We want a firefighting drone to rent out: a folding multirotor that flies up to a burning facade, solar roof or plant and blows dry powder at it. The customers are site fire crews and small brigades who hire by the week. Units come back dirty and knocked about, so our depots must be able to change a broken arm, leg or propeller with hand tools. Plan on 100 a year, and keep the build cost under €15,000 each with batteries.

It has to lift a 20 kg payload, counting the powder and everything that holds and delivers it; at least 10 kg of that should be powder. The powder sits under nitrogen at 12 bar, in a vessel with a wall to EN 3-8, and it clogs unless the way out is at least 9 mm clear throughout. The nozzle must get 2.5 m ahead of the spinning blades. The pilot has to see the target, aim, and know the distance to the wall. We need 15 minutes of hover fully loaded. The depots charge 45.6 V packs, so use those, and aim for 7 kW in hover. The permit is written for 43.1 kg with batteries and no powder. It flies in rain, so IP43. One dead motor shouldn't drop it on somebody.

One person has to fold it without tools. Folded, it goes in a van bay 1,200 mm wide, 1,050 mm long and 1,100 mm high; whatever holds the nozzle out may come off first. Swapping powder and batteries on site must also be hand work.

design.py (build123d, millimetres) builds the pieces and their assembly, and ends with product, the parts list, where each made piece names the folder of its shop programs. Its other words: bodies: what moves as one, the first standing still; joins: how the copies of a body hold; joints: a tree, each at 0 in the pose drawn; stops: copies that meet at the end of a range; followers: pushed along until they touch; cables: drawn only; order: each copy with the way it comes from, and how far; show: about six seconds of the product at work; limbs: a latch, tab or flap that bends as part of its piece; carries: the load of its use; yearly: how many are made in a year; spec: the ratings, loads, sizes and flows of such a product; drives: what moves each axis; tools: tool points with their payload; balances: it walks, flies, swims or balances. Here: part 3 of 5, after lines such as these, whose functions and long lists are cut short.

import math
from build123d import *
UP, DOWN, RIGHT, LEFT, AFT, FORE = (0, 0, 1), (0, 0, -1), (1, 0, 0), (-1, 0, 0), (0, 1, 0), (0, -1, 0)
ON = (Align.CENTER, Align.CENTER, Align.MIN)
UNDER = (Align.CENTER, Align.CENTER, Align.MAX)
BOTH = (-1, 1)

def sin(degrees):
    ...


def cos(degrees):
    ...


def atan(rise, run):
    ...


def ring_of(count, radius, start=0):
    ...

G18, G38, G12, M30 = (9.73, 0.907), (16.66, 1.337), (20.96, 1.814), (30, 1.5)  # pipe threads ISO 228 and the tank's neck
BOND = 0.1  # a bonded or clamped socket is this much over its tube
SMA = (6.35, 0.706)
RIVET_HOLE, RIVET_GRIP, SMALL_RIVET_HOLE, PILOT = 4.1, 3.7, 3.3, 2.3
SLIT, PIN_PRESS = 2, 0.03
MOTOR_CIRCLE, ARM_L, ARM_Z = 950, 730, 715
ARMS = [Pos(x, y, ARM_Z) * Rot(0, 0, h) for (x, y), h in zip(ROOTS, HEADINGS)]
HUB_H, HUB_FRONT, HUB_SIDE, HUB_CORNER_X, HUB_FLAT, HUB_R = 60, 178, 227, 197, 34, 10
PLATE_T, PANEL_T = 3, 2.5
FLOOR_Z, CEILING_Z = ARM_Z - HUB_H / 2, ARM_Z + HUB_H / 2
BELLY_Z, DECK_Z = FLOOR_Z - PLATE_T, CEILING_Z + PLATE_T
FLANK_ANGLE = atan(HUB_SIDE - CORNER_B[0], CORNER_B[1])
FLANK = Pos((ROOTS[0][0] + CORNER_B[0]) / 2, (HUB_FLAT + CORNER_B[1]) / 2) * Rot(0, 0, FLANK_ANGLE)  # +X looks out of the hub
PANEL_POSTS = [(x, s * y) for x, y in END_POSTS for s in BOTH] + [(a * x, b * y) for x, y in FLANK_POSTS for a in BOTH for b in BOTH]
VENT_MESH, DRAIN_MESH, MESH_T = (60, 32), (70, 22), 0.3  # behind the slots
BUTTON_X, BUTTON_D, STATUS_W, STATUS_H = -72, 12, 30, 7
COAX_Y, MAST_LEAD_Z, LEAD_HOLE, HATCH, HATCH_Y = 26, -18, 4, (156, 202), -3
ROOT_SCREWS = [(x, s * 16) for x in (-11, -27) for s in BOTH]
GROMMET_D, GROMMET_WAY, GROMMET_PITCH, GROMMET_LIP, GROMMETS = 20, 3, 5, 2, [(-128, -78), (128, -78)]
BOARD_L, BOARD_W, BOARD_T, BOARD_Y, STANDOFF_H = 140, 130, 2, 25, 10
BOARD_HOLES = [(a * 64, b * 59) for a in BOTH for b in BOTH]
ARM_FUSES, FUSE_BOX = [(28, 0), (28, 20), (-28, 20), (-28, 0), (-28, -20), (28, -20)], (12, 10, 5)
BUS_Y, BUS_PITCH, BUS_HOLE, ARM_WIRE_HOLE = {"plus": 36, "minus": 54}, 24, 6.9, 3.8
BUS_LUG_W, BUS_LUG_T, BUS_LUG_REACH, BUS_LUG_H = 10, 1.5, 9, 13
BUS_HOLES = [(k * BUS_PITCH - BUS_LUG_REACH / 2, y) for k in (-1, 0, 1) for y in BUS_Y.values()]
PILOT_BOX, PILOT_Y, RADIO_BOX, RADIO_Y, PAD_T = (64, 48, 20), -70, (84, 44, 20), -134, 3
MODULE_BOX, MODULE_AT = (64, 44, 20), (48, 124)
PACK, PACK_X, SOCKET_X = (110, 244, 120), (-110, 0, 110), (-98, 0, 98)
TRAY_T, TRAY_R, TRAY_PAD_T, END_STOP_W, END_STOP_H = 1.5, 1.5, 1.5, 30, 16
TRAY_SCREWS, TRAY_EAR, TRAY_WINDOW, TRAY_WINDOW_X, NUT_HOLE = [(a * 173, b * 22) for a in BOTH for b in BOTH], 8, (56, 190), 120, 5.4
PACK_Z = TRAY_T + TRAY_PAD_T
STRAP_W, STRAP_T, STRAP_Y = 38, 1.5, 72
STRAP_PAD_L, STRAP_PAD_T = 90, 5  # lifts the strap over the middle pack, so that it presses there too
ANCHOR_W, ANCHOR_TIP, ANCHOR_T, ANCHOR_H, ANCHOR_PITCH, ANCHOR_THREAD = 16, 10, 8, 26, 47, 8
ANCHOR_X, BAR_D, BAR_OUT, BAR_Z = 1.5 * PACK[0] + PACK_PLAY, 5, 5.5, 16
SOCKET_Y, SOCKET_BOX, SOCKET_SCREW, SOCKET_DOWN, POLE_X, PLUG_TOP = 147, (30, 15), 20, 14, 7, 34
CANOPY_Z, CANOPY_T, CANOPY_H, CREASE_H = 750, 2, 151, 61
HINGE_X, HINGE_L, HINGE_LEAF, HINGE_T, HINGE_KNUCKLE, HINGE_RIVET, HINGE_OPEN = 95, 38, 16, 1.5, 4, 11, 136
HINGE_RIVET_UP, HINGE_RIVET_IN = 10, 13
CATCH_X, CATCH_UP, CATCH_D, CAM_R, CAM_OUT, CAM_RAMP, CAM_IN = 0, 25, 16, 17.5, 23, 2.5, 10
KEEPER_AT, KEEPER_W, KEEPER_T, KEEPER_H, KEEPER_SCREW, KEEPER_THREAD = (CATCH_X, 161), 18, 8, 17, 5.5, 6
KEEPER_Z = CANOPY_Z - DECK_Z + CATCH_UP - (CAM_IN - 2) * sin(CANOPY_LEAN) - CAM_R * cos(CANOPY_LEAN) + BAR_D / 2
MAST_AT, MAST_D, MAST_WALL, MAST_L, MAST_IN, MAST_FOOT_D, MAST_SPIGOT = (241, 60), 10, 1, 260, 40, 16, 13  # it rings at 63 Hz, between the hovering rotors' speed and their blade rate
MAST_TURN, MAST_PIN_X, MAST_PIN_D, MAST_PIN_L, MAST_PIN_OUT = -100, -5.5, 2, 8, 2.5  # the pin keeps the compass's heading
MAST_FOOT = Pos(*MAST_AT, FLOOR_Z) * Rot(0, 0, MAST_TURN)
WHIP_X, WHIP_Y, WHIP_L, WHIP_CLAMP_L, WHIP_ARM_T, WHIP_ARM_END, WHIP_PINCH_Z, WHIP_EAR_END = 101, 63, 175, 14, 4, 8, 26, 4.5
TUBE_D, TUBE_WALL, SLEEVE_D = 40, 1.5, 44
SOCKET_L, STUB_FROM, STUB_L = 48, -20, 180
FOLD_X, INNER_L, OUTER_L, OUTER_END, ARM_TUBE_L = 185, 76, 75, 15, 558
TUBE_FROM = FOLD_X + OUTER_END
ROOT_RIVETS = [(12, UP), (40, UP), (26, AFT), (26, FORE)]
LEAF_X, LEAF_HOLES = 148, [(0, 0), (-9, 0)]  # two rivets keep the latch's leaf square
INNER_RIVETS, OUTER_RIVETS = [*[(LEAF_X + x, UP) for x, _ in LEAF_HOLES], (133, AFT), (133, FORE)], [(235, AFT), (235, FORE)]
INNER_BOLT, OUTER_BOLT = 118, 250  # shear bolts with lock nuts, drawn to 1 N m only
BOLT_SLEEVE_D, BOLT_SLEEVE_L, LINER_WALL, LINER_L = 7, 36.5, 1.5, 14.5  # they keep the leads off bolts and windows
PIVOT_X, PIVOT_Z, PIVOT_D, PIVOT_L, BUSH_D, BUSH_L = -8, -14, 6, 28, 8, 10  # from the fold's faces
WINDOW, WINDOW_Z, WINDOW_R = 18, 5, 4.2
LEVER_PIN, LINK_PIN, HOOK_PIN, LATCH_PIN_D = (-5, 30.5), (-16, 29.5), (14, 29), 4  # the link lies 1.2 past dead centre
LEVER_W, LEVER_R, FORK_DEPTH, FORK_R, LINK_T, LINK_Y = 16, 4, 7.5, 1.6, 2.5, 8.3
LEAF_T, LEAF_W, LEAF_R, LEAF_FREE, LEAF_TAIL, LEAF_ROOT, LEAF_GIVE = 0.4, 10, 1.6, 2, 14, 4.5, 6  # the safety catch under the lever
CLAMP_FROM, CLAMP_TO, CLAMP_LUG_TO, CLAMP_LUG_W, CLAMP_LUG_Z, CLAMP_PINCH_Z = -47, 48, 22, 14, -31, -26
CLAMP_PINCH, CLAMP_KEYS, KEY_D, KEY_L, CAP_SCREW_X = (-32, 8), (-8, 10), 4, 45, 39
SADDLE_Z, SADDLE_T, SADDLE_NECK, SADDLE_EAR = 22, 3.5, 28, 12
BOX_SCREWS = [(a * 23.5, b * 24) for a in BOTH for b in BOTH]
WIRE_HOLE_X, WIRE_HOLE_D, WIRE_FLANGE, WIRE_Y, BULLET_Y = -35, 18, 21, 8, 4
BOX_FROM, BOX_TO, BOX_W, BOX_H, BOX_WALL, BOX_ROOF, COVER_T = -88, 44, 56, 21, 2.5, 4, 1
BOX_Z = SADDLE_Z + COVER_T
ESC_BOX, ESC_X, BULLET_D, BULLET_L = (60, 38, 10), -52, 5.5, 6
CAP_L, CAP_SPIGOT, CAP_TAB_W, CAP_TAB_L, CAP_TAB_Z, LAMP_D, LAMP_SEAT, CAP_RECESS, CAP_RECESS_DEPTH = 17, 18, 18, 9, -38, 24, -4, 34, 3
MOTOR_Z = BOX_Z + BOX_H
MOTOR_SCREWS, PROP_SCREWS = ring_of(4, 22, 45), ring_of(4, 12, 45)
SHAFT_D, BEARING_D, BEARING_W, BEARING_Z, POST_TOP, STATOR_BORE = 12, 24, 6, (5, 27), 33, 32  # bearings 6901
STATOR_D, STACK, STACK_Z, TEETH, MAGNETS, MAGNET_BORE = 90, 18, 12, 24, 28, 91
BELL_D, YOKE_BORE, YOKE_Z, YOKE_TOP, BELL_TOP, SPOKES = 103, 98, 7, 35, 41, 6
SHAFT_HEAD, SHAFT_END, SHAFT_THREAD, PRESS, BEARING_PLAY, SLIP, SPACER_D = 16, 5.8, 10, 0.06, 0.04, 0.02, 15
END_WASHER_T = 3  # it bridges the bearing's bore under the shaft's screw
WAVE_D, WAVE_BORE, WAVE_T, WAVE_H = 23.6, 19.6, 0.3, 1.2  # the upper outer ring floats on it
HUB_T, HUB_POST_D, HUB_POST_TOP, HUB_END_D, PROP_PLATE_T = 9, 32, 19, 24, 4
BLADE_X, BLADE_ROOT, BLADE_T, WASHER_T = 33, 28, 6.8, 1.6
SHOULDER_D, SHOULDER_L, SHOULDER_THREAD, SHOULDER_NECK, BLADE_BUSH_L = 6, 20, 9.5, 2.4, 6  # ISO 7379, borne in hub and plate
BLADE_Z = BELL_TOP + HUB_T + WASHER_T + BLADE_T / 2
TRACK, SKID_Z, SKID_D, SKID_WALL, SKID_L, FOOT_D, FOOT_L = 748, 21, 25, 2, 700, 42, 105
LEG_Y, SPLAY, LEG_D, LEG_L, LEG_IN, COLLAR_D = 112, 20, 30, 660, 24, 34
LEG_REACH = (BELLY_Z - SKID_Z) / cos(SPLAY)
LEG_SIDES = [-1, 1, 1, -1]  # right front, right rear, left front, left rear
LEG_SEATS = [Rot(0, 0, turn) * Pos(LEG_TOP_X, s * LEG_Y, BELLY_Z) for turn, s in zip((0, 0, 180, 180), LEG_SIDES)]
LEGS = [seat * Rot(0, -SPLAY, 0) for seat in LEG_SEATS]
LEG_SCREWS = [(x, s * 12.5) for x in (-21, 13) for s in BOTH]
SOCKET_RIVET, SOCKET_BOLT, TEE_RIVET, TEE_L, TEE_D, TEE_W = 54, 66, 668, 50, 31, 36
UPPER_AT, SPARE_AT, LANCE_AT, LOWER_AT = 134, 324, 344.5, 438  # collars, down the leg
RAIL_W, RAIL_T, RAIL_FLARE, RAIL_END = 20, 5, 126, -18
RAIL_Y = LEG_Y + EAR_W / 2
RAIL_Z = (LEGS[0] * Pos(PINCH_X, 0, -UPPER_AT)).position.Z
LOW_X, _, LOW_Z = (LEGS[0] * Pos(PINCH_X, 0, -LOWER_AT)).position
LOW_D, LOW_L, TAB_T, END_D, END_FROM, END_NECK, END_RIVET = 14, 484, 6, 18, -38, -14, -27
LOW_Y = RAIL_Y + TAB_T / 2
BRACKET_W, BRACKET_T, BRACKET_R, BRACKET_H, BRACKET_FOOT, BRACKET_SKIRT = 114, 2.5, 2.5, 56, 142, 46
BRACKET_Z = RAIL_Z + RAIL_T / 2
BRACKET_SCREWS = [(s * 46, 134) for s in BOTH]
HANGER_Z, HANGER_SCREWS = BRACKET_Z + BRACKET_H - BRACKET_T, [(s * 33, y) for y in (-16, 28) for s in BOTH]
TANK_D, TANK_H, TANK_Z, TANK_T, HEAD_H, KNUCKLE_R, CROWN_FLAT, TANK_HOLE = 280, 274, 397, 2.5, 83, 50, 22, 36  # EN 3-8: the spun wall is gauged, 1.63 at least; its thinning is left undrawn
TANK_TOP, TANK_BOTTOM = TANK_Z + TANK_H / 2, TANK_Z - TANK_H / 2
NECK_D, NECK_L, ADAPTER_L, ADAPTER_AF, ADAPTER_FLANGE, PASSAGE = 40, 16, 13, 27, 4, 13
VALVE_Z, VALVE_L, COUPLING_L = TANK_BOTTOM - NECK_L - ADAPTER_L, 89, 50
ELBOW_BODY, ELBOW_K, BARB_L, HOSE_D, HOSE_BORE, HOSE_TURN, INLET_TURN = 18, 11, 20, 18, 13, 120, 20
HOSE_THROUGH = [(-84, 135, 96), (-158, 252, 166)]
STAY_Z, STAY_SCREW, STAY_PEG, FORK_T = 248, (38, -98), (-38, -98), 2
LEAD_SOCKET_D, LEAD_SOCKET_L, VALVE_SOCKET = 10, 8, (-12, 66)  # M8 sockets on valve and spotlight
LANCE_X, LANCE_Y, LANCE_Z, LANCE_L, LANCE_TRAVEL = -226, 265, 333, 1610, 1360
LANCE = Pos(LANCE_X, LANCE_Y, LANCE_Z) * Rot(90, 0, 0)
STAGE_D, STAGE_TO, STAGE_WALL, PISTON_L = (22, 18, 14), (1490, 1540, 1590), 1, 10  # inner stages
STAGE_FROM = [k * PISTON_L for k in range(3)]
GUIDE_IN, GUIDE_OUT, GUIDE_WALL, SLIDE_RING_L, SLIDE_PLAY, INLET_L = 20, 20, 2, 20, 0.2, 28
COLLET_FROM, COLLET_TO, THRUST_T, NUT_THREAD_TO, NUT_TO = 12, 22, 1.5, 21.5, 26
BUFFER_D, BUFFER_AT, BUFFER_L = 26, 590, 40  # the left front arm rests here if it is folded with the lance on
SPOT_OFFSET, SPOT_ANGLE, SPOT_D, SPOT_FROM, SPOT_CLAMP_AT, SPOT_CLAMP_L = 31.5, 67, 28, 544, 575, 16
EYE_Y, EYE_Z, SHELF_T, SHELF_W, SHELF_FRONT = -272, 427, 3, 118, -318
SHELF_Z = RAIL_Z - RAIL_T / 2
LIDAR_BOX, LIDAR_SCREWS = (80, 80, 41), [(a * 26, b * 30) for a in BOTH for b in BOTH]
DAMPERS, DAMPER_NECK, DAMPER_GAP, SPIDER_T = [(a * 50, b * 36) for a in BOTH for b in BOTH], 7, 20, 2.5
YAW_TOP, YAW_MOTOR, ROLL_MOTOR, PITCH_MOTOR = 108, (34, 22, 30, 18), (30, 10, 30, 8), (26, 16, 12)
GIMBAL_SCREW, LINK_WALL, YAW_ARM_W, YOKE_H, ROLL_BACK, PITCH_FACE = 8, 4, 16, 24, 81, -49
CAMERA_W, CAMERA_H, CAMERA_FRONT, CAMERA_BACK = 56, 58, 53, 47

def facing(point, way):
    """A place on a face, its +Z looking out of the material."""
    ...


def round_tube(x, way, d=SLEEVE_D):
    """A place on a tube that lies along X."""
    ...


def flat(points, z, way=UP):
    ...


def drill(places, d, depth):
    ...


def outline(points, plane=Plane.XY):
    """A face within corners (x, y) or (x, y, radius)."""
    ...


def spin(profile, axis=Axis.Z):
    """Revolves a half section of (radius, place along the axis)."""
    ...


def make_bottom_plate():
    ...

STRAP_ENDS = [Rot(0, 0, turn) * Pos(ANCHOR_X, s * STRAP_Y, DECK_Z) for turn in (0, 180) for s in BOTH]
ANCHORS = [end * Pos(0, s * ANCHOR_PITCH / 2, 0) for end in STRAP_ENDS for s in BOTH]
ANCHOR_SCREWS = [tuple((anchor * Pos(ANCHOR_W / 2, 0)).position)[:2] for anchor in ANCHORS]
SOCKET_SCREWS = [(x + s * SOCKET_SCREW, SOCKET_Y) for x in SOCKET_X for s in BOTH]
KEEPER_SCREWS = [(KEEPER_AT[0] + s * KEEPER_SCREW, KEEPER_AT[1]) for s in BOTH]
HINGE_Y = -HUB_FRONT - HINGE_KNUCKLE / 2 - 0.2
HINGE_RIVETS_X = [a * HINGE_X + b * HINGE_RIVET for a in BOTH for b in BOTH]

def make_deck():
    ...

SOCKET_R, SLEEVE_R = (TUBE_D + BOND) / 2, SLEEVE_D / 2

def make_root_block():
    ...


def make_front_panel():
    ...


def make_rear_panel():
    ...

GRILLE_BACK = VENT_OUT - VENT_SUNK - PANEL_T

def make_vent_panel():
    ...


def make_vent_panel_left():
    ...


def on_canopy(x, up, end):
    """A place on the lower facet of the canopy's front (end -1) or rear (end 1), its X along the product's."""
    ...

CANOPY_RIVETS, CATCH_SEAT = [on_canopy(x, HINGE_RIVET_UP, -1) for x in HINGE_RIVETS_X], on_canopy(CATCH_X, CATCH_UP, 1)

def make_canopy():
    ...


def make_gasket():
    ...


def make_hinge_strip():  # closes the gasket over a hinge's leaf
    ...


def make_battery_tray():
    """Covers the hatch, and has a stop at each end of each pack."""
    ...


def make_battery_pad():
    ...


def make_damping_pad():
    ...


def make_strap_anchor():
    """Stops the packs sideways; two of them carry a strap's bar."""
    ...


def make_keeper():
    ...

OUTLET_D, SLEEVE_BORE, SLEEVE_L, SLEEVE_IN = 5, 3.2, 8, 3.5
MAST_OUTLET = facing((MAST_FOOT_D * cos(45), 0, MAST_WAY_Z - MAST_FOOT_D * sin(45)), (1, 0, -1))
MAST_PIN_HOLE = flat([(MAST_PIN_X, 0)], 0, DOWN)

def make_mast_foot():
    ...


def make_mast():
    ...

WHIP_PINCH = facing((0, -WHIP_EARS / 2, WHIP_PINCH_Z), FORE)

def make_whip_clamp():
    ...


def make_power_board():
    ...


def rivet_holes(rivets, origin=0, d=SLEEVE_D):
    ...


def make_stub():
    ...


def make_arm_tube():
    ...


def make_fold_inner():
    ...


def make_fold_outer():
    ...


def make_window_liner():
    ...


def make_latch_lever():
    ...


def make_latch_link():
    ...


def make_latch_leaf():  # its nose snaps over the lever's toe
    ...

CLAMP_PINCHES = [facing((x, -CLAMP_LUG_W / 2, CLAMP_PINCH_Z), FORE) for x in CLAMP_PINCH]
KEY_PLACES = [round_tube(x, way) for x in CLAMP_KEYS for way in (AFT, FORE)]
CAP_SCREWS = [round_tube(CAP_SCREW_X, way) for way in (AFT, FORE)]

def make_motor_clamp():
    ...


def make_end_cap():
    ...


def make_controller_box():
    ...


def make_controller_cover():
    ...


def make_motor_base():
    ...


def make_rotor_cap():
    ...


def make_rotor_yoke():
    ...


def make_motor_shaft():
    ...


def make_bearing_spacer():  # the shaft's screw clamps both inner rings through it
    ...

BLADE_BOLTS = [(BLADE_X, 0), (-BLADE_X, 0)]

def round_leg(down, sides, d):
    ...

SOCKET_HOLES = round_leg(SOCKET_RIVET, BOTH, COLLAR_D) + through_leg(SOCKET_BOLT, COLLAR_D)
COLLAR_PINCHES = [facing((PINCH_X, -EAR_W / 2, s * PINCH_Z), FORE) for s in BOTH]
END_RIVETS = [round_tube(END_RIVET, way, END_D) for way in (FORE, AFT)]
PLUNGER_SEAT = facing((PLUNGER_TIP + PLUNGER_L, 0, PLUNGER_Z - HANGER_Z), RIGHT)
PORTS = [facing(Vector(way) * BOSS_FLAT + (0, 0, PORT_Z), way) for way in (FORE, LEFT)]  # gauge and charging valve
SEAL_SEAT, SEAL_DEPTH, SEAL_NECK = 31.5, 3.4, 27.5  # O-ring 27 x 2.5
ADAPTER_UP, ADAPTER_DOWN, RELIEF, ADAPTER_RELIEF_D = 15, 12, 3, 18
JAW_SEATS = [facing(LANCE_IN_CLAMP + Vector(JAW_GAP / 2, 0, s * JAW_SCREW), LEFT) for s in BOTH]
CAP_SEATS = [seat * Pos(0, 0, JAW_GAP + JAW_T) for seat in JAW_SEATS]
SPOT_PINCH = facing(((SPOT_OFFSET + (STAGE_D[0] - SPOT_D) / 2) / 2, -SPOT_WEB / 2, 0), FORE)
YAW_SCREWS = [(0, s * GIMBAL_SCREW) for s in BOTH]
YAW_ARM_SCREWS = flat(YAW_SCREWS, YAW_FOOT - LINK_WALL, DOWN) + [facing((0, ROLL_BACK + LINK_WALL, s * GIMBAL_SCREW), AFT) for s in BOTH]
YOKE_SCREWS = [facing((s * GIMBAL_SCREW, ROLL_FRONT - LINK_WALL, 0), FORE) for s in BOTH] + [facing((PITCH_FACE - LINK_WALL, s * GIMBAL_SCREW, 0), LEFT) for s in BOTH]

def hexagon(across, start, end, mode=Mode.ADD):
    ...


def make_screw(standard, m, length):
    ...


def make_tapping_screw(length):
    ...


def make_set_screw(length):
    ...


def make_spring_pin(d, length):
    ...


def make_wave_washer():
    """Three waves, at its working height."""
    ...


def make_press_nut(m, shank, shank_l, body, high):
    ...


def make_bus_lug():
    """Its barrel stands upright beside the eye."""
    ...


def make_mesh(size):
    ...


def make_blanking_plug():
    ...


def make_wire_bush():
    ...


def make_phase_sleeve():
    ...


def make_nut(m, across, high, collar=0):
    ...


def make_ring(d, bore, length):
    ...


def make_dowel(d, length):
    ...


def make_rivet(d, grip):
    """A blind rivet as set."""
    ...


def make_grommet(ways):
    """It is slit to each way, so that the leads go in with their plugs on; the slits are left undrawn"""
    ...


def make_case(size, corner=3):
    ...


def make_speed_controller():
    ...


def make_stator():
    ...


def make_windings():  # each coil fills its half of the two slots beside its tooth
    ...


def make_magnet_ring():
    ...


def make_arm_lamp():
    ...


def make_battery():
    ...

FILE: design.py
def make_strap():
    side, top, bar_x, loop, pad_x = 1.5 * PACK[0], PACK_Z + PACK[2], ANCHOR_X + BAR_OUT, BAR_D / 2 + STRAP_T, STRAP_PAD_L / 2
    bars = [(s * bar_x, BAR_Z) for s in BOTH]
    outer = [(bar_x - BAR_D / 2, BAR_Z), (side + STRAP_T, 2 * ANCHOR_H), (side + STRAP_T, top + STRAP_T, 3 + STRAP_T), (pad_x, top + STRAP_PAD_T + STRAP_T)]
    inner = [(pad_x, top), (pad_x, top + STRAP_PAD_T), (side, top, 3), (side, 2 * ANCHOR_H), (bar_x - loop, BAR_Z)]
    other = lambda points: [(-p[0], *p[1:]) for p in points[::-1]]
    with BuildPart() as strap:
        with BuildSketch(Plane.XZ):
            add(outline(outer + other(outer) + other(inner) + inner))
            with Locations(*bars):  # a loop round each bar
                Circle(loop)
                Circle(BAR_D / 2, mode=Mode.SUBTRACT)
        extrude(amount=STRAP_W / 2, both=True)
    return strap.part


def make_battery_socket():
    """Its flange lies under the deck, at z = 0."""
    with BuildPart() as socket:
        with BuildSketch():
            RectangleRounded(2 * SOCKET_SCREW + 8, SOCKET_BOX[1] + 3, 3)
        extrude(amount=-5)
        with BuildSketch(Plane.XY.offset(-SOCKET_DOWN)):
            RectangleRounded(*SOCKET_BOX, 2)
        extrude(amount=SOCKET_DOWN + 16)
        with BuildSketch(Plane.XY.offset(16)):
            RectangleRounded(SOCKET_BOX[0] - 3, SOCKET_BOX[1] - 3, 1)
        extrude(amount=-10, mode=Mode.SUBTRACT)
        drill(flat([(s * SOCKET_SCREW, 0) for s in BOTH], 0), 3, 5)
    return socket.part


def make_battery_plug():
    with BuildPart() as plug:
        with BuildSketch(Plane.XY.offset(6)):
            RectangleRounded(SOCKET_BOX[0] - 3 + PRESS, SOCKET_BOX[1] - 3 + PRESS, 1)
        extrude(amount=10)
        with BuildSketch(Plane.XY.offset(16)):
            RectangleRounded(*SOCKET_BOX, 2)
        extrude(amount=PLUG_TOP - 16)
    return plug.part


def hinge_knuckles(own):
    """The pin runs along X; the deck's leaf has the two outer knuckles."""
    for k in (-1, 0, 1):
        with Locations(facing((k * HINGE_L / 3, 0, 0), RIGHT)):
            if abs(k) == own:
                Cylinder(HINGE_KNUCKLE / 2, HINGE_L / 3 - 0.2)
            else:
                Cylinder(HINGE_KNUCKLE / 2 + 0.1, HINGE_L / 3 + 0.01, mode=Mode.SUBTRACT)


def make_hinge_deck_leaf():
    low = DECK_Z - CANOPY_Z
    with BuildPart() as leaf:
        with Locations((0, 0.5, low)):
            Box(HINGE_L - 0.2, HINGE_LEAF + 1, HINGE_T, align=(Align.CENTER, Align.MIN, Align.MIN))
        hinge_knuckles(1)
        Cylinder(1, HINGE_L - 1, rotation=(0, 90, 0))
        drill(flat([(s * HINGE_RIVET, HINGE_RIVET_IN) for s in BOTH], low + HINGE_T), SMALL_RIVET_HOLE, HINGE_T)
    return leaf.part


def make_hinge_canopy_leaf():
    seat = Pos(0, -HINGE_Y, 0) * on_canopy(0, 0, -1)
    with BuildPart() as leaf:
        with Locations(seat * Pos(0, 0.3, 0)):
            Box(HINGE_L - 0.2, HINGE_LEAF, HINGE_T, align=(Align.CENTER, Align.MIN, Align.MIN))
        hinge_knuckles(0)
        Cylinder(1.03, HINGE_L, rotation=(0, 90, 0), mode=Mode.SUBTRACT)
        drill([Pos(0, -HINGE_Y, 0) * on_canopy(s * HINGE_RIVET, HINGE_RIVET_UP, -1) * Pos(0, 0, HINGE_T) for s in BOTH], SMALL_RIVET_HOLE, HINGE_T)
    return leaf.part


def make_catch_body():
    with BuildPart() as body:
        spin([(5, 2 - CAM_IN + 0.2), (CATCH_D / 2, 2 - CAM_IN + 0.2), (CATCH_D / 2, 0), (10, 0), (9, 2), (5, 2)])
    return body.part


def make_catch_knob():
    with BuildPart() as knob:
        spin([(0, 2 - CAM_IN), (4.95, 2 - CAM_IN), (4.95, 2.1), (7, 2.1), (7, 4), (0, 4)])
        with Locations((0, 0, 4)):
            Box(22, 4, 8, align=ON)
        with Locations((0, 0, 2 - CAM_IN)):
            Box(6, 6, 2, align=UNDER)
        drill([facing((0, 0, -CAM_IN), DOWN)], 4, 8)
    return knob.part


def make_catch_cam():
    """Its ramp draws the lid down; shut, the keeper's pin lies straight below the pivot and can't turn it."""
    with BuildPart() as cam:
        with BuildSketch():
            with BuildLine():
                back, seat = CenterArc((0, 0), CAM_OUT, 35, 90), CenterArc((0, 0), CAM_R, 35, 65)
                Polyline(back @ 1, ring_of(1, CAM_R + CAM_RAMP, 125)[0], seat @ 1)
                Line(back @ 0, seat @ 0)
            make_face()
            Rectangle(CAM_OUT - 1, 8, rotation=45, align=(Align.MIN, Align.CENTER))
            Circle(7)
            Rectangle(6, 6, mode=Mode.SUBTRACT)
        extrude(amount=2, dir=UP)
    return cam.part


def make_button():
    with BuildPart() as button:
        spin([(0, -18), (BUTTON_D / 2, -18), (BUTTON_D / 2, 0), (7, 0), (6.5, 1.5), (4, 1.5), (4, 1), (0, 1)])
    return button.part


def make_status_lamp():
    with BuildPart() as lamp:
        Box(STATUS_W, PANEL_T, STATUS_H, align=(Align.CENTER, Align.MIN, Align.CENTER))
        Box(STATUS_W + 8, 6, STATUS_H + 8, align=(Align.CENTER, Align.MAX, Align.CENTER))
    return lamp.part


def make_satellite_head():
    with BuildPart() as head:
        spin([(0, 0), ((MAST_D + BOND) / 2, 0), ((MAST_D + BOND) / 2, -15), (7, -15), (8, -7, 6), (15, -1), (30, -1, 2), (30, 17, 3), (0, 17)])
    return head.part


def make_whip():
    with BuildPart() as whip:
        spin([(0, 10), (SMA[0] / 2, 10), (SMA[0] / 2, 0), (5.5, 0), (5.5, -48), (4.5, -50), (4.5, -90), (2.2, -130), (2, -WHIP_L, 1.5), (0, -WHIP_L)])
    return whip.part


def make_gauge():
    with BuildPart() as gauge:
        spin([(0, -8), (G18[0] / 2, -8), (G18[0] / 2, 0), (7, 0), (7, 8), (19.5, 8, 2), (19.5, 34), (18, 34), (18, 32), (0, 32)])
    return gauge.part


def make_charging_valve():
    with BuildPart() as valve:
        spin([(0, -8), (G18[0] / 2, -8), (G18[0] / 2, 0), (4, 0), (4, 18), (0, 18)])
        hexagon(14, 0, 7)
    return valve.part


BALL_R, VALVE_MID = 12, -VALVE_L / 2 + 4
ACTUATOR_TOP = VALVE_MID + 22


def make_valve_body():
    with BuildPart() as valve:
        hexagon(25, -18, 0)
        hexagon(23, -VALVE_L, 16 - VALVE_L)
        spin([(0, -16), (12, -16), (16, -22), (16, -60), (11, -68), (11, 14 - VALVE_L), (0, 14 - VALVE_L)])
        with Locations(facing((0, 0, VALVE_MID), AFT)):
            Cylinder(12, 42, align=ON)
        with BuildSketch(Plane.XZ.offset(-40)):  # the actuator
            with Locations((0, ACTUATOR_TOP)):
                RectangleRounded(45, 56, 6, align=(Align.CENTER, Align.MAX))
        extrude(amount=-53)
        with Locations((*VALVE_SOCKET, ACTUATOR_TOP)):
            Cylinder(LEAD_SOCKET_D / 2, LEAD_SOCKET_L, align=ON)
        drill([Pos()], PASSAGE, VALVE_L)
        drill([Pos()], G12[0], ADAPTER_DOWN + 1)
        drill([facing((0, 0, -VALVE_L), DOWN)], G38[0], 12)
        with Locations(facing((0, 0, VALVE_MID), AFT)):
            Sphere(BALL_R + 0.05, mode=Mode.SUBTRACT)
            Cylinder(4.05, 46, align=ON, mode=Mode.SUBTRACT)
    return valve.part


def make_valve_ball():
    with BuildPart() as ball:
        with Locations(facing((0, 0, 0), AFT)):
            Sphere(BALL_R)
            Cylinder(4, 45, align=ON)
        Cylinder(PASSAGE / 2, 3 * BALL_R, rotation=(0, 90, 0), mode=Mode.SUBTRACT)
    return ball.part


COUPLING_WAY, NIPPLE_D, NIPPLE_FROM, NIPPLE_TO = 10, 14, -12, -31


def make_coupling():
    """Its sleeve is pushed up to let the plug go."""
    with BuildPart() as coupling:
        spin([(COUPLING_WAY / 2, 11), (G38[0] / 2, 11), (G38[0] / 2, 0), (9.5, 0), (9.5, -8), (10.5, -9), (10.5, NIPPLE_TO + 1), (8.5, NIPPLE_TO), (NIPPLE_D / 2, NIPPLE_TO),
              (NIPPLE_D / 2, NIPPLE_FROM), (COUPLING_WAY / 2, NIPPLE_FROM)])
    return coupling.part


def make_coupling_plug():
    with BuildPart() as plug:
        spin([(COUPLING_WAY / 2, NIPPLE_FROM), (NIPPLE_D / 2, NIPPLE_FROM), (NIPPLE_D / 2, NIPPLE_TO), (8.5, NIPPLE_TO), (8.5, -36), (10, -37), (10, -COUPLING_L),
              (G38[0] / 2, -COUPLING_L), (G38[0] / 2, 12 - COUPLING_L), (COUPLING_WAY / 2, 12 - COUPLING_L)])
    return plug.part


def make_elbow():
    """The thread points to -Z, the barbs to +X."""
    root = ELBOW_BODY / 2
    barbs = [p for k in range(1, 5) for p in ((HOSE_BORE / 2 - 0.1, root + BARB_L * k / 5), (HOSE_BORE / 2 + 0.4, root + BARB_L * k / 5))]
    with BuildPart() as elbow:
        revolve(outline([(a, r + ELBOW_K) for r, a in [(0, 0), (HOSE_BORE / 2, 0), *barbs, (HOSE_BORE / 2 - 0.1, root + BARB_L), (0, root + BARB_L)]], Plane.XZ), Axis((0, 0, ELBOW_K), RIGHT))
        with BuildSketch():
            RectangleRounded(ELBOW_BODY, ELBOW_BODY, 2)
        extrude(amount=ELBOW_K + root)
        Cylinder(G38[0] / 2, 11, align=UNDER)
        drill([facing((0, 0, -11), DOWN)], 10, 11 + ELBOW_K + 5.5)
        drill([facing((root + BARB_L, 0, ELBOW_K), RIGHT)], 9.5, root + BARB_L)
    return elbow.part


ELBOWS = [Pos(0, 0, VALVE_Z - VALVE_L - COUPLING_L) * Rot(0, 0, HOSE_TURN) * Rot(180, 0, 0),
          Plane((LANCE_X, LANCE_Y + INLET_L, LANCE_Z), x_dir=(sin(INLET_TURN), 0, -cos(INLET_TURN)), z_dir=AFT).location]
BARBS = [Plane(elbow * facing((ELBOW_BODY / 2, 0, ELBOW_K), RIGHT)) for elbow in ELBOWS]


def make_hose():
    starts, ends = [b.origin for b in BARBS], [b.origin + b.z_dir * (BARB_L + 2) for b in BARBS]
    with BuildPart() as hose:
        with BuildLine() as way:
            Line(starts[0], ends[0])
            Spline(ends[0], *HOSE_THROUGH, ends[1], tangents=(BARBS[0].z_dir, -BARBS[1].z_dir))
            Line(ends[1], starts[1])
        with BuildSketch(BARBS[0]):
            Circle(HOSE_D / 2)
            Circle(HOSE_BORE / 2, mode=Mode.SUBTRACT)
        sweep(path=way.wire())
    return hose.part


def make_spotlight():
    with BuildPart() as lamp:
        spin([(0, -LEAD_SOCKET_L), (LEAD_SOCKET_D / 2, -LEAD_SOCKET_L), (LEAD_SOCKET_D / 2, 0), (SPOT_D / 2 - 1, 0), (SPOT_D / 2, 1), (SPOT_D / 2, 70), (18, 78), (18, 132), (15, 141), (13, 141), (13, 139), (0, 139)])
    return lamp.part


def make_lidar():
    front = -LIDAR_BOX[1] / 2
    with BuildPart() as lidar:
        with BuildSketch(Plane.XZ):
            RectangleRounded(LIDAR_BOX[0], LIDAR_BOX[2], 4, align=(Align.CENTER, Align.MIN))
        extrude(amount=-front, both=True)
        drill([facing((LIDAR_LENS_X, front, LIDAR_BOX[2] / 2), FORE)], 29, 5)
        drill([facing((-LIDAR_LENS_X, front, LIDAR_BOX[2] / 2), FORE)], 9, 5)
        drill(flat(LIDAR_SCREWS, 0, DOWN), 3, 6)
    return lidar.part


LIDAR_LENS_X = -19


def make_lens(d, high):
    with BuildPart() as lens:
        with BuildSketch(Plane.XZ):
            with BuildLine():
                Polyline((0, high), (0, 0), (d / 2, 0), (d / 2, 1))
                TangentArc((0, high), (d / 2, 1), tangent=(1, 0))
            make_face()
        revolve(axis=Axis.Z)
    return lens.part


def make_damper():
    """Its top groove lies in the shelf, whose underside is z = 0."""
    r, low = DAMPER_NECK / 2, -DAMPER_GAP - SPIDER_T
    with BuildPart() as damper:
        spin([(1.5, SHELF_T + 2), (r + 1.5, SHELF_T + 2, 0.8), (r + 1.5, SHELF_T), (r, SHELF_T), (r, 0), (5, 0), (4.5, -4), (9.5, -DAMPER_GAP / 2 - 1, 4), (5, 2 - DAMPER_GAP), (6, -DAMPER_GAP),
              (r, -DAMPER_GAP), (r, low), (r + 1.5, low), (r + 1.5, low - 2, 0.8), (1.5, low - 2)])
    return damper.part


def make_gimbal_stator(d, high):
    """Its mounting face is z = 0."""
    with BuildPart() as stator:
        spin([(0, 0), (d / 2, 0), (d / 2, high - 1), (d / 2 - 0.7, high - 0.3), (5, high - 0.3), (5, high + 2), (0, high + 2)])
        drill(flat(YAW_SCREWS, 0, DOWN), 3, 5)
    return stator.part


def make_gimbal_rotor(d, high):
    with BuildPart() as rotor:
        spin([(0, 2), (5.03, 2), (5.03, 0), (d / 2, 0), (d / 2, high), (0, high)])
        drill(flat([(y, x) for x, y in YAW_SCREWS], high), 3, 5)
    return rotor.part


CAMERA_LEFT = PITCH_FACE + PITCH_MOTOR[1] + PITCH_MOTOR[2]
CAMERA_X, LENS_SEAT = CAMERA_LEFT + CAMERA_W / 2, CAMERA_FRONT - 6

def make_camera():
    with BuildPart() as camera:
        with BuildSketch(Plane.XZ.offset(-CAMERA_BACK)):
            with Locations((CAMERA_X, 0)):
                RectangleRounded(CAMERA_W, CAMERA_H, 11)
        extrude(amount=CAMERA_BACK + CAMERA_FRONT - 5)
        chamfer(camera.edges().group_by(Axis.Y)[0] + camera.edges().group_by(Axis.Y)[-1], 3)
        with Locations(facing((CAMERA_X, 0, 0), FORE)):
            Cylinder(24, CAMERA_FRONT, align=ON)
        drill([facing((CAMERA_X, -CAMERA_FRONT, 0), FORE)], 41, CAMERA_FRONT - LENS_SEAT)
        start, end = PITCH_FACE + PITCH_MOTOR[1], CAMERA_LEFT + CAMERA_W
        spin([(0, start + 2), (5.03, start + 2), (5.03, start), (PITCH_MOTOR[0] / 2, start), (PITCH_MOTOR[0] / 2, end + 3), (9, end + 8), (0, end + 8)], Axis.X)
    return camera.part


# ---------------------------------------------------------------- where every copy stands
def at(frames, *places):
    return [frame * place for frame in frames for place in places or [Pos()]]


def across(x, z, y):
    """A place for a pin that lies across the arm, starting at y."""
    return Pos(x, y, z) * Rot(-90, 0, 0)


HALF_TURN, FLIP = [Pos(), Rot(0, 0, 180)], Rot(180, 0, 0)
FOLDS, MOUNTS = at(ARMS, Pos(FOLD_X, 0, 0)), at(ARMS, Pos(ARM_L, 0, 0))
BOXES, MOTORS = at(MOUNTS, Pos(0, 0, BOX_Z)), at(MOUNTS, Pos(0, 0, MOTOR_Z))
PROPS = at(MOTORS, Pos(0, 0, BELL_TOP) * Rot(0, 0, 90))
BLADES = at(PROPS, *[turn * Pos(BLADE_X, 0, BLADE_Z - BELL_TOP) for turn in HALF_TURN])
LINK_TILT = atan(LINK_PIN[1] - HOOK_PIN[1], HOOK_PIN[0] - LINK_PIN[0])
WHIPS = at(ARMS[::3], Pos(WHIP_X, 0, 0))
OUTWARD = [FLIP if side > 0 else Pos() for side in LEG_SIDES]  # turns a collar's rivet and screw heads outward
COLLARS = [LEGS[k] * Pos(0, 0, -down) * OUTWARD[k] for down, legs in ((UPPER_AT, range(4)), (SPARE_AT, range(4)), (LOWER_AT, (0, 2))) for k in legs]
LANCE_CLAMPS = at(LEGS[2:], Pos(0, 0, -LANCE_AT))
SKIDS = [facing((s * TRACK / 2, 0, SKID_Z), AFT) for s in (1, -1)]
CANOPY, HINGES = Pos(0, 0, CANOPY_Z), [Pos(s * HINGE_X, HINGE_Y, CANOPY_Z) for s in BOTH]
CATCH, BUTTON = CANOPY * CATCH_SEAT, facing((BUTTON_X, HUB_FRONT, ARM_Z), AFT)
SOCKETS, BOARD_Z = [Pos(x, SOCKET_Y, CEILING_Z) for x in SOCKET_X], FLOOR_Z + STANDOFF_H
BOARD_POSTS = [(x, y + BOARD_Y) for x, y in BOARD_HOLES]
NECK, EYE = Pos(0, 0, TANK_BOTTOM) * FLIP, Pos(0, EYE_Y, EYE_Z)
SPOT = LANCE * Rot(0, 0, SPOT_ANGLE)
YAW, ROLL = EYE * Pos(0, 0, YAW_TOP) * FLIP, EYE * Pos(0, ROLL_BACK, 0) * Rot(90, 0, 0)
RINGS_AT = [z + COLLET_FROM - LANCE_TRAVEL - SLIDE_RING_L for z in STAGE_TO[:2]]
LOCKS, STAGES = [LANCE * Pos(0, 0, z) for z in STAGE_TO[:2]], [LANCE * Pos(0, 0, z) for z in STAGE_FROM]
FLANKS = [turn * Pos(s * FLANK.position.X, FLANK.position.Y, ARM_Z) * Rot(0, 0, 90 + s * (FLANK_ANGLE - 90)) for s in (1, -1) for turn in HALF_TURN]
BUS, PLUNGER = [Pos(x, y + BOARD_Y, BOARD_Z) for x, y in BUS_HOLES], Pos(0, 0, HANGER_Z) * PLUNGER_SEAT
LEAVES, RAIL_ENDS = at(ARMS, Pos(LEAF_X, 0, SLEEVE_R)), at([Pos(0, -LOW_Y, LOW_Z)], *at(HALF_TURN, Pos(LOW_X, 0, 0)))
LIDAR = Pos(0, EYE_Y, SHELF_Z)

PLACES = {
    "Bottom plate": [Pos(0, 0, BELLY_Z)],
    "Deck": [Pos(0, 0, CEILING_Z)],
    "Root block": ARMS,
    "Root screw": at(ARMS, *flat(ROOT_SCREWS, -HUB_H / 2 - PLATE_T, DOWN)) + at(ARMS, *flat(ROOT_SCREWS, HUB_H / 2 + PLATE_T)),
    "Front panel": [Pos(0, 0, ARM_Z)],
    "Rear panel": [Pos(0, 0, ARM_Z)],
    "Vent panel": at(HALF_TURN, Pos(0, 0, ARM_Z)),
    "Vent panel left": at(HALF_TURN, Pos(0, 0, ARM_Z)),
    "Vent mesh": at(FLANKS, Plane.YZ.offset(GRILLE_BACK - MESH_T).location),
    "Drain mesh": [Pos(0, PANEL_T - HUB_FRONT, FLOOR_Z + DRAIN_MESH[1] / 2) * Rot(-90, 0, 0)],
    "Blanking plug": [ARMS[3] * facing((0, COAX_Y, MAST_LEAD_Z), RIGHT)],
    "Panel screw": flat(PANEL_POSTS, BELLY_Z, DOWN) + flat(PANEL_POSTS, DECK_Z),
    "Arming button": [BUTTON],
    "Button nut": [BUTTON * Pos(0, 0, -PANEL_T - 2)],
    "Status lamp": [Pos(0, HUB_FRONT - PANEL_T, ARM_Z)],
    "Grommet": flat(GROMMETS[:1], FLOOR_Z),
    "Right grommet": flat(GROMMETS[1:], FLOOR_Z),
    "Standoff": flat(BOARD_POSTS, FLOOR_Z),
    "Power board": [Pos(0, BOARD_Y, BOARD_Z)],
    "Arm fuse": flat([(x, y + BOARD_Y) for x, y in ARM_FUSES], BOARD_Z + BOARD_T),
    "Board screw": flat(BOARD_POSTS, BELLY_Z, DOWN) + flat(BOARD_POSTS, BOARD_Z + BOARD_T),
    "Bus nut": at(BUS, FLIP),
    "Bus lug": at(BUS, Pos(0, 0, BOARD_T)),
    "Bus screw": at(BUS, Pos(0, 0, BOARD_T + BUS_LUG_T)),
    "Damping pad": flat([(0, PILOT_Y), (0, RADIO_Y), MODULE_AT], FLOOR_Z),
    "Flight controller": [Pos(0, PILOT_Y, FLOOR_Z + PAD_T)],
    "Radio unit": [Pos(0, RADIO_Y, FLOOR_Z + PAD_T)],
    "Power module": [Pos(*MODULE_AT, FLOOR_Z + PAD_T)],
    "Battery socket": SOCKETS,
    "Socket screw": flat(SOCKET_SCREWS, DECK_Z),
    "Battery plug": SOCKETS,
    "Battery tray": [Pos(0, 0, DECK_Z)],
    "Tray nut": flat(TRAY_SCREWS, CEILING_Z, DOWN),
    "Tray screw": flat(TRAY_SCREWS, DECK_Z + TRAY_T),
    "Battery pad": [Pos(0, 0, DECK_Z + TRAY_T)],
    "Battery": [Pos(x, 0, DECK_Z + PACK_Z) for x in PACK_X],
    "Strap anchor": ANCHORS,
    "Strap bar": at(STRAP_ENDS, across(BAR_OUT, BAR_Z, -(ANCHOR_PITCH + ANCHOR_T) / 2)),
    "Anchor screw": flat(ANCHOR_SCREWS, CEILING_Z, DOWN),
    "Strap": [Pos(0, s * STRAP_Y, DECK_Z) for s in BOTH],
    "Gasket": [Pos(0, 0, DECK_Z)],
    "Hinge strip": [Pos(s * HINGE_X, -HUB_FRONT, DECK_Z + HINGE_T) for s in BOTH],
    "Canopy": [CANOPY],
    "Hinge deck leaf": HINGES,
    "Hinge canopy leaf": HINGES,
    "Deck rivet": flat([(x, HINGE_Y + HINGE_RIVET_IN) for x in HINGE_RIVETS_X], DECK_Z + HINGE_T),
    "Canopy rivet": [CANOPY * p * Pos(0, 0, HINGE_T) for p in CANOPY_RIVETS],
    "Catch body": [CATCH],
    "Catch knob": [CATCH],
    "Catch nut": [CATCH * Pos(0, 0, -CANOPY_T - 3)],
    "Catch cam": [CATCH * Pos(0, 0, -CAM_IN)],
    "Catch screw": [CATCH * Pos(0, 0, -CAM_IN) * FLIP],
    "Keeper": [Pos(*KEEPER_AT, DECK_Z)],
    "Keeper pin": [Pos(*KEEPER_AT, DECK_Z) * across(0, KEEPER_Z, -KEEPER_T / 2)],
    "Keeper screw": flat(KEEPER_SCREWS, CEILING_Z, DOWN),
    "Mast foot": [MAST_FOOT],
    "Mast pin": [MAST_FOOT * MAST_PIN_HOLE[0] * Pos(0, 0, MAST_PIN_OUT)],
    "Lead sleeve": [MAST_FOOT * MAST_OUTLET * Pos(0, 0, -SLEEVE_IN - SLEEVE_L)],
    "Mast screw": flat([MAST_AT], BELLY_Z, DOWN),
    "Mast": [Pos(*MAST_AT, DECK_Z - MAST_IN)],
    "Satellite head": [Pos(*MAST_AT, DECK_Z - MAST_IN + MAST_L)],
    "Whip clamp": WHIPS,
    "Whip clamp screw": at(WHIPS, WHIP_PINCH),
    "Whip": at(WHIPS, Pos(0, WHIP_Y, -WHIP_ARM_T / 2)),
    "Whip nut": at(WHIPS, Pos(0, WHIP_Y, WHIP_ARM_T / 2)),
    "Stub": at(ARMS, Pos(STUB_FROM, 0, 0)),
    "Stub rivet": at(ARMS, *rivet_holes(ROOT_RIVETS + INNER_RIVETS[len(LEAF_HOLES):])),
    "Fold inner": FOLDS,
    "Fold outer": FOLDS,
    "Fold bush": at(FOLDS, across(PIVOT_X, PIVOT_Z, -BUSH_L / 2)),
    "Fold pin": at(FOLDS, across(PIVOT_X, PIVOT_Z, -PIVOT_L / 2)),
    "Window liner": at(FOLDS, *[Pos(s * OUTER_END / 2, 0, WINDOW_Z) for s in BOTH]),
    "Sleeve bolt": at(ARMS, round_tube(INNER_BOLT, UP), round_tube(OUTER_BOLT, UP)),
    "Sleeve nut": at(ARMS, round_tube(INNER_BOLT, DOWN), round_tube(OUTER_BOLT, DOWN)),
    "Bolt sleeve": at(ARMS, *[Pos(x, 0, -BOLT_SLEEVE_L / 2) for x in (INNER_BOLT, OUTER_BOLT)]),
    "Latch lever": at(FOLDS, Pos(LEVER_PIN[0], 0, LEVER_PIN[1])),
    "Lever pin": at(FOLDS, across(*LEVER_PIN, -LEVER_W / 2)),
    "Latch link": at(FOLDS, *[Pos(LINK_PIN[0], 0, LINK_PIN[1]) * Rot(0, LINK_TILT, 0) * across(0, 0, y) for y in (LINK_Y, -LINK_Y - LINK_T)]),
    "Link pin": at(FOLDS, across(*LINK_PIN, -11), across(*HOOK_PIN, -11)),
    "Latch screw": at(FOLDS, facing((HOOK_PIN[0] - LATCH_PIN_D / 2 - 10, 0, HOOK_PIN[1]), LEFT)),
    "Latch leaf": LEAVES,
    "Leaf rivet": at(LEAVES, *flat(LEAF_HOLES, LEAF_T)),
    "Arm tube": at(ARMS, Pos(TUBE_FROM, 0, 0)),
    "Arm rivet": at(ARMS, *rivet_holes(OUTER_RIVETS)),
    "Motor clamp": MOUNTS,
    "Clamp screw": at(MOUNTS, *CLAMP_PINCHES),
    "Key pin": at(MOUNTS, *[p * Pos(0, 0, (KEY_L - SLEEVE_D) / 2) for p in KEY_PLACES[::2]]),
    "Wire bush": at(MOUNTS, Pos(WIRE_HOLE_X, 0, SADDLE_Z)),
    "End cap": at(MOUNTS, Pos(CLAMP_TO, 0, 0)),
    "Cap screw": at(MOUNTS, *CAP_SCREWS),
    "Arm lamp": at(MOUNTS, facing((CLAMP_TO + LAMP_SEAT, 0, 0), RIGHT)),
    "Controller cover": at(MOUNTS, Pos(0, 0, SADDLE_Z)),
    "Controller box": BOXES,
    "Box screw": at(MOUNTS, *flat(BOX_SCREWS, SADDLE_Z - SADDLE_T, DOWN)),
    "Speed controller": at(BOXES, Pos(ESC_X, 0, BOX_H - BOX_ROOF) * FLIP),
    "Motor screw": at(BOXES, *flat(MOTOR_SCREWS, BOX_H - BOX_ROOF, DOWN)),
    "Phase sleeve": MOTORS,
    "Motor base": MOTORS,
    "Stator": at(MOTORS, Pos(0, 0, STACK_Z)),
    "Windings": at(MOTORS, Pos(0, 0, STACK_Z + STACK / 2)),
    "Bearing outer": at(MOTORS, *[Pos(0, 0, z) for z in BEARING_Z]),
    "Bearing inner": at(MOTORS, *[Pos(0, 0, z) for z in BEARING_Z]),
    "Bearing spacer": at(MOTORS, Pos(0, 0, BEARING_Z[0] + BEARING_W)),
    "Wave washer": at(MOTORS, Pos(0, 0, BEARING_Z[1] - WAVE_H)),
    "Motor shaft": MOTORS,
    "Rotor cap": MOTORS,
    "Rotor yoke": MOTORS,
    "Magnet ring": at(MOTORS, Pos(0, 0, STACK_Z)),
    "Shaft washer": at(MOTORS, Pos(0, 0, BEARING_Z[0] - END_WASHER_T)),
    "Shaft screw": at(MOTORS, Pos(0, 0, BEARING_Z[0] - END_WASHER_T) * FLIP),
    "Propeller hub": PROPS,
    "Propeller plate": at(PROPS, Pos(0, 0, HUB_POST_TOP)),
    "Propeller screw": at(PROPS, *flat(PROP_SCREWS, HUB_POST_TOP + PROP_PLATE_T)),
    "Blade ccw": [p for k, p in enumerate(BLADES) if k % 4 < 2],
    "Blade cw": [p for k, p in enumerate(BLADES) if k % 4 >= 2],
    "Blade washer": at(BLADES, Pos(0, 0, -BLADE_T / 2 - WASHER_T), Pos(0, 0, BLADE_T / 2)),
    "Blade bolt": at(PROPS, *flat(BLADE_BOLTS, HUB_POST_TOP + PROP_PLATE_T - SHOULDER_L)),
    "Blade nut": at(PROPS, *flat(BLADE_BOLTS, 0, DOWN)),
    "Blade bush": at(BLADES, Pos(0, 0, -BLADE_BUSH_L / 2)),
    "Leg socket": LEGS,
    "Leg screw": at(LEG_SEATS, *flat(LEG_SCREWS, PLATE_T)),
    "Leg": [leg * Pos(0, 0, -LEG_IN) * HALF_TURN[side > 0] for leg, side in zip(LEGS, LEG_SIDES)],
    "Leg rivet": at(LEGS, *round_leg(SOCKET_RIVET, BOTH, COLLAR_D), *round_leg(TEE_RIVET, BOTH, COLLAR_D)),
    "Leg bolt": at(LEGS, SOCKET_HOLES[2]),
    "Leg nut": at(LEGS, SOCKET_HOLES[3]),
    "Foot tee": at(LEGS, Pos(0, 0, -LEG_REACH)),
    "Skid": SKIDS,
    "Skid sleeve": at(SKIDS, Pos(0, 0, -SKID_L / 2), Pos(0, 0, SKID_L / 2 - FOOT_L)),
    "Leg collar": COLLARS,
    "Collar rivet": at(COLLARS, *round_leg(0, [-1], COLLAR_D)) + [c * round_leg(0, [s], COLLAR_D)[0] for c, s in zip(LANCE_CLAMPS, LEG_SIDES[2:])],
    "Upper rail screw": at(COLLARS[:4], *[p * Pos(0, 0, RAIL_W) for p in COLLAR_PINCHES]),
    "Collar screw": at(COLLARS[4:8], *COLLAR_PINCHES),
    "Lower rail screw": at(COLLARS[8:], *[p * Pos(0, 0, TAB_T) for p in COLLAR_PINCHES]),
    "Upper rail": at(HALF_TURN, Pos(0, RAIL_Y, RAIL_Z)),
    "Lower rail": [Pos(0, -LOW_Y, LOW_Z)],
    "Rail end": RAIL_ENDS,
    "Rail rivet": at(RAIL_ENDS, *END_RIVETS),
    "Payload bracket": [Pos(0, 0, BRACKET_Z)],
    "Shelf screw": flat([(x, -y) for x, y in BRACKET_SCREWS], BRACKET_Z + BRACKET_T),
    "Bracket screw": flat(BRACKET_SCREWS, BRACKET_Z + BRACKET_T),
    "Bracket nut": [facing((x, s * y, z), DOWN) for s, z in ((-1, SHELF_Z - SHELF_T), (1, SHELF_Z)) for x, y in BRACKET_SCREWS],
    "Tank hanger": [Pos(0, 0, HANGER_Z)],
    "Hanger screw": flat(HANGER_SCREWS, BRACKET_Z + BRACKET_H),
    "Plunger body": [PLUNGER],
    "Plunger pin": [PLUNGER],
    "Tank half": at([Pos(0, 0, TANK_Z)], Pos(), FLIP),
    "Backing ring": [Pos(0, 0, TANK_Z)],
    "Tank boss": [Pos(0, 0, TANK_TOP)],
    "Tank neck": [NECK],
    "Gauge": [Pos(0, 0, TANK_TOP) * PORTS[0]],
    "Charging valve": [Pos(0, 0, TANK_TOP) * PORTS[1]],
    "Neck seal": [NECK * Pos(0, 0, NECK_L - SEAL_DEPTH / 2)],
    "Valve adapter": [NECK * Pos(0, 0, NECK_L)],
    "Valve body": [Pos(0, 0, VALVE_Z)],
    "Valve ball": [Pos(0, 0, VALVE_Z + VALVE_MID)],
    "Coupling": [Pos(0, 0, VALVE_Z - VALVE_L)],
    "Coupling plug": [Pos(0, 0, VALVE_Z - VALVE_L)],
    "Elbow": ELBOWS,
    "Hose": [Pos()],
    "Hose clip": [barb.offset(8).location for barb in BARBS],
    "Neck stay": [Pos(0, -LOW_Y, LOW_Z)],
    "Stay insert": flat([STAY_SCREW], STAY_Z, DOWN),
    "Neck hook": at([Pos(0, 0, STAY_Z - FORK_T)], Pos(), Rot(0, 180, 0)),
    "Thumb screw": flat([STAY_SCREW], STAY_Z - 2 * FORK_T, DOWN),
    "Lance clamp": LANCE_CLAMPS,
    "Lance cap": LANCE_CLAMPS,
    "Clamp insert": at(LANCE_CLAMPS, *JAW_SEATS),
    "Lance clamp screw": at(LANCE_CLAMPS, *CAP_SEATS),
    "Lance outer": STAGES[:1],
    "Lance middle": STAGES[1:2],
    "Lance inner": STAGES[2:],
    "Lance buffer": [LANCE * Pos(0, 0, BUFFER_AT)],
    "Outer guide": LOCKS[:1],
    "Middle guide": LOCKS[1:],
    "Outer collet": LOCKS[:1],
    "Middle collet": LOCKS[1:],
    "Outer thrust ring": at(LOCKS[:1], Pos(0, 0, COLLET_TO)),
    "Middle thrust ring": at(LOCKS[1:], Pos(0, 0, COLLET_TO)),
    "Outer lock nut": LOCKS[:1],
    "Middle lock nut": LOCKS[1:],
    "Outer seal": at(STAGES[1:2], Pos(0, 0, -PISTON_L / 2)),
    "Middle seal": at(STAGES[2:], Pos(0, 0, -PISTON_L / 2)),
    "Middle piston": STAGES[1:2],
    "Inner piston": STAGES[2:],
    "Middle slide ring": [LANCE * Pos(0, 0, RINGS_AT[0])],
    "Inner slide ring": [LANCE * Pos(0, 0, RINGS_AT[1])],
    "Nozzle": [LANCE * Pos(0, 0, STAGE_TO[2])],
    "Lance inlet": [LANCE * FLIP],
    "Spotlight clamp": [SPOT * Pos(0, 0, SPOT_CLAMP_AT)],
    "Spotlight screw": [SPOT * Pos(0, 0, SPOT_CLAMP_AT) * SPOT_PINCH],
    "Spotlight": [SPOT * Pos(SPOT_OFFSET, 0, SPOT_FROM)],
    "Leg tie": [LEGS[0] * Pos(0, 0, -88)] + [LEGS[2] * Pos(0, 0, -down) * Rot(0, 0, 180) for down in (88, 240, 395)],
    "Rail tie": [Pos(x, -LOW_Y, LOW_Z) * Rot(0, 90, 0) for x in (-190, -95)],
    "Sensor shelf": [LIDAR * Pos(0, 0, -SHELF_T)],
    "Lidar": [LIDAR],
    "Lidar lens": [LIDAR * facing((LIDAR_LENS_X, 5 - LIDAR_BOX[1] / 2, LIDAR_BOX[2] / 2), FORE)],
    "Lidar screw": at([LIDAR], *flat(LIDAR_SCREWS, -SHELF_T, DOWN)),
    "Damper": at([LIDAR], *flat(DAMPERS, -SHELF_T)),
    "Gimbal spider": [EYE],
    "Yaw stator": [YAW],
    "Yaw rotor": [YAW * Pos(0, 0, YAW_MOTOR[1]) * Rot(0, 0, 90)],
    "Yaw arm": [EYE],
    "Roll stator": [ROLL],
    "Roll rotor": [ROLL * Pos(0, 0, ROLL_MOTOR[1])],
    "Roll yoke": [EYE],
    "Pitch stator": [EYE * Pos(PITCH_FACE, 0, 0) * Rot(0, 90, 0)],
    "Camera": [EYE],
    "Camera lens": [EYE * facing((CAMERA_X, -LENS_SEAT, 0), FORE)],
    "Gimbal screw": at([EYE], *flat(YAW_SCREWS, YAW_TOP + LINK_WALL), *YAW_ARM_SCREWS, *YOKE_SCREWS),
}


def copies(name, piece):
    return [place * piece for place in PLACES[name]]


if __name__ == "__main__":
    rivet, nylon_nut = make_rivet(4, RIVET_GRIP), make_nut(4, 7, 3.2, 1.8)
    assembly = Compound(children=[
        *copies("Bottom plate", make_bottom_plate()),  # Bottom plate
        *copies("Deck", make_deck()),  # Deck
        *copies("Root block", make_root_block()),  # Root block
        *copies("Root screw", make_screw("ISO7380", 4, 10)),  # Root screw
        *copies("Front panel", make_front_panel()),  # Front panel
        *copies("Rear panel", make_rear_panel()),  # Rear panel
        *copies("Vent panel", make_vent_panel()),  # Vent panel
        *copies("Vent panel left", make_vent_panel_left()),  # Vent panel left
        *copies("Vent mesh", make_mesh(VENT_MESH)),  # Vent mesh
        *copies("Drain mesh", make_mesh(DRAIN_MESH)),  # Drain mesh
        *copies("Blanking plug", make_blanking_plug()),  # Blanking plug
        *copies("Panel screw", make_tapping_screw(9.5)),  # Panel screw
        *copies("Arming button", make_button()),  # Arming button
        *copies("Button nut", make_nut(BUTTON_D, 14, 2)),  # Button nut
        *copies("Status lamp", make_status_lamp()),  # Status lamp
        *copies("Grommet", make_grommet(3)),  # Grommet
        *copies("Right grommet", make_grommet(2)),  # Right grommet
        *copies("Standoff", make_nut(3, 5.5, STANDOFF_H)),  # Standoff
        *copies("Power board", make_power_board()),  # Power board
        *copies("Arm fuse", make_case(FUSE_BOX)),  # Arm fuse
        *copies("Board screw", make_screw("ISO7380", 3, 6)),  # Board screw
        *copies("Bus nut", make_press_nut(5, BUS_HOLE + PIN_PRESS, 1.5, 9.5, 3)),  # Bus nut
        *copies("Bus lug", make_bus_lug()),  # Bus lug
        *copies("Bus screw", make_screw("ISO7380", 5, 8)),  # Bus screw
        *copies("Damping pad", make_damping_pad()),  # Damping pad
        *copies("Flight controller", make_case(PILOT_BOX)),  # Flight controller
        *copies("Radio unit", make_case(RADIO_BOX)),  # Radio unit
        *copies("Power module", make_case(MODULE_BOX)),  # Power module
        *copies("Battery socket", make_battery_socket()),  # Battery socket
        *copies("Socket screw", make_screw("ISO7380", 3, 8)),  # Socket screw
        *copies("Battery plug", make_battery_plug()),  # Battery plug
        *copies("Battery tray", make_battery_tray()),  # Battery tray
        *copies("Tray nut", make_press_nut(4, NUT_HOLE - BOND, 0.9, 10, 3.2)),  # Tray nut
        *copies("Tray screw", make_screw("ISO7380", 4, 8)),  # Tray screw
        *copies("Battery pad", make_battery_pad()),  # Battery pad
        *copies("Battery", make_battery()),  # Battery
        *copies("Strap anchor", make_strap_anchor()),  # Strap anchor
        *copies("Strap bar", make_dowel(BAR_D, ANCHOR_PITCH + ANCHOR_T)),  # Strap bar
        *copies("Anchor screw", make_screw("ISO7380", 4, 10)),  # Anchor screw
        *copies("Strap", make_strap()),  # Strap
        *copies("Gasket", make_gasket()),  # Gasket
        *copies("Hinge strip", make_hinge_strip()),  # Hinge strip
        *copies("Canopy", make_canopy()),  # Canopy
        *copies("Hinge deck leaf", make_hinge_deck_leaf()),  # Hinge deck leaf
        *copies("Hinge canopy leaf", make_hinge_canopy_leaf()),  # Hinge canopy leaf
        *copies("Deck rivet", make_rivet(3.2, HINGE_T + PLATE_T)),  # Deck rivet
        *copies("Canopy rivet", make_rivet(3.2, HINGE_T + CANOPY_T)),  # Canopy rivet
        *copies("Catch body", make_catch_body()),  # Catch body
        *copies("Catch knob", make_catch_knob()),  # Catch knob
        *copies("Catch nut", make_nut(CATCH_D, 19, 3)),  # Catch nut
        *copies("Catch cam", make_catch_cam()),  # Catch cam
        *copies("Catch screw", make_screw("ISO7380", 4, 6)),  # Catch screw
        *copies("Keeper", make_keeper()),  # Keeper
        *copies("Keeper pin", make_dowel(BAR_D, 14)),  # Keeper pin
        *copies("Keeper screw", make_screw("ISO7380", 3, 8)),  # Keeper screw
        *copies("Mast foot", make_mast_foot()),  # Mast foot
        *copies("Mast pin", make_spring_pin(MAST_PIN_D, MAST_PIN_L)),  # Mast pin
        *copies("Lead sleeve", make_ring(OUTLET_D - BOND, SLEEVE_BORE, SLEEVE_L)),  # Lead sleeve
        *copies("Mast screw", make_screw("ISO7380", 5, 10)),  # Mast screw
        *copies("Mast", make_mast()),  # Mast
        *copies("Satellite head", make_satellite_head()),  # Satellite head
        *copies("Whip clamp", make_whip_clamp()),  # Whip clamp
        *copies("Whip clamp screw", make_screw("ISO4762", 3, 12)),  # Whip clamp screw
        *copies("Whip", make_whip()),  # Whip
        *copies("Whip nut", make_nut(SMA[0], 8, 2)),  # Whip nut
        *copies("Stub", make_stub()),  # Stub
        *copies("Stub rivet", rivet),  # Stub rivet
        *copies("Fold inner", make_fold_inner()),  # Fold inner
        *copies("Fold outer", make_fold_outer()),  # Fold outer
        *copies("Fold bush", make_ring(BUSH_D, PIVOT_D + 0.04, BUSH_L)),  # Fold bush
        *copies("Fold pin", make_dowel(PIVOT_D, PIVOT_L)),  # Fold pin
        *copies("Window liner", make_window_liner()),  # Window liner
        *copies("Sleeve bolt", make_screw("ISO4762", 4, 50)),  # Sleeve bolt
        *copies("Sleeve nut", nylon_nut),  # Sleeve nut
        *copies("Bolt sleeve", make_ring(BOLT_SLEEVE_D, 4, BOLT_SLEEVE_L)),  # Bolt sleeve
        *copies("Latch lever", make_latch_lever()),  # Latch lever
        *copies("Lever pin", make_dowel(LATCH_PIN_D, LEVER_W)),  # Lever pin
        *copies("Latch link", make_latch_link()),  # Latch link
        *copies("Link pin", make_dowel(LATCH_PIN_D, 22)),  # Link pin
        *copies("Latch screw", make_set_screw(10)),  # Latch screw
        *copies("Latch leaf", make_latch_leaf()),  # Latch leaf
        *copies("Leaf rivet", make_rivet(4, RIVET_GRIP + LEAF_T)),  # Leaf rivet
        *copies("Arm tube", make_arm_tube()),  # Arm tube
        *copies("Arm rivet", rivet),  # Arm rivet
        *copies("Motor clamp", make_motor_clamp()),  # Motor clamp
        *copies("Clamp screw", make_screw("ISO4762", 4, 14)),  # Clamp screw
        *copies("Key pin", make_spring_pin(KEY_D, KEY_L)),  # Key pin
        *copies("Wire bush", make_wire_bush()),  # Wire bush
        *copies("End cap", make_end_cap()),  # End cap
        *copies("Cap screw", make_screw("ISO7380", 3, 6)),  # Cap screw
        *copies("Arm lamp", make_arm_lamp()),  # Arm lamp
        *copies("Controller cover", make_controller_cover()),  # Controller cover
        *copies("Controller box", make_controller_box()),  # Controller box
        *copies("Box screw", make_screw("ISO4762", 3, 12)),  # Box screw
        *copies("Speed controller", make_speed_controller()),  # Speed controller
        *copies("Motor screw", make_screw("ISO7380", 4, 10)),  # Motor screw
        *copies("Phase sleeve", make_phase_sleeve()),  # Phase sleeve
        *copies("Motor base", make_motor_base()),  # Motor base

        *copies("Stator", make_stator()),  # Stator
        *copies("Windings", make_windings()),  # Windings
        *copies("Bearing outer", make_ring(BEARING_D, 16.4, BEARING_W)),  # Bearing outer
        *copies("Bearing inner", make_ring(15.8, SHAFT_D, BEARING_W)),  # Bearing inner
        *copies("Bearing spacer", make_bearing_spacer()),  # Bearing spacer
        *copies("Wave washer", make_wave_washer()),  # Wave washer
        *copies("Motor shaft", make_motor_shaft()),  # Motor shaft
        *copies("Rotor cap", make_rotor_cap()),  # Rotor cap
        *copies("Rotor yoke", make_rotor_yoke()),  # Rotor yoke
        *copies("Magnet ring", make_magnet_ring()),  # Magnet ring
        *copies("Shaft washer", make_ring(SPACER_D, 5.3, END_WASHER_T)),  # Shaft washer
        *copies("Shaft screw", make_screw("ISO7380", 5, 12)),  # Shaft screw
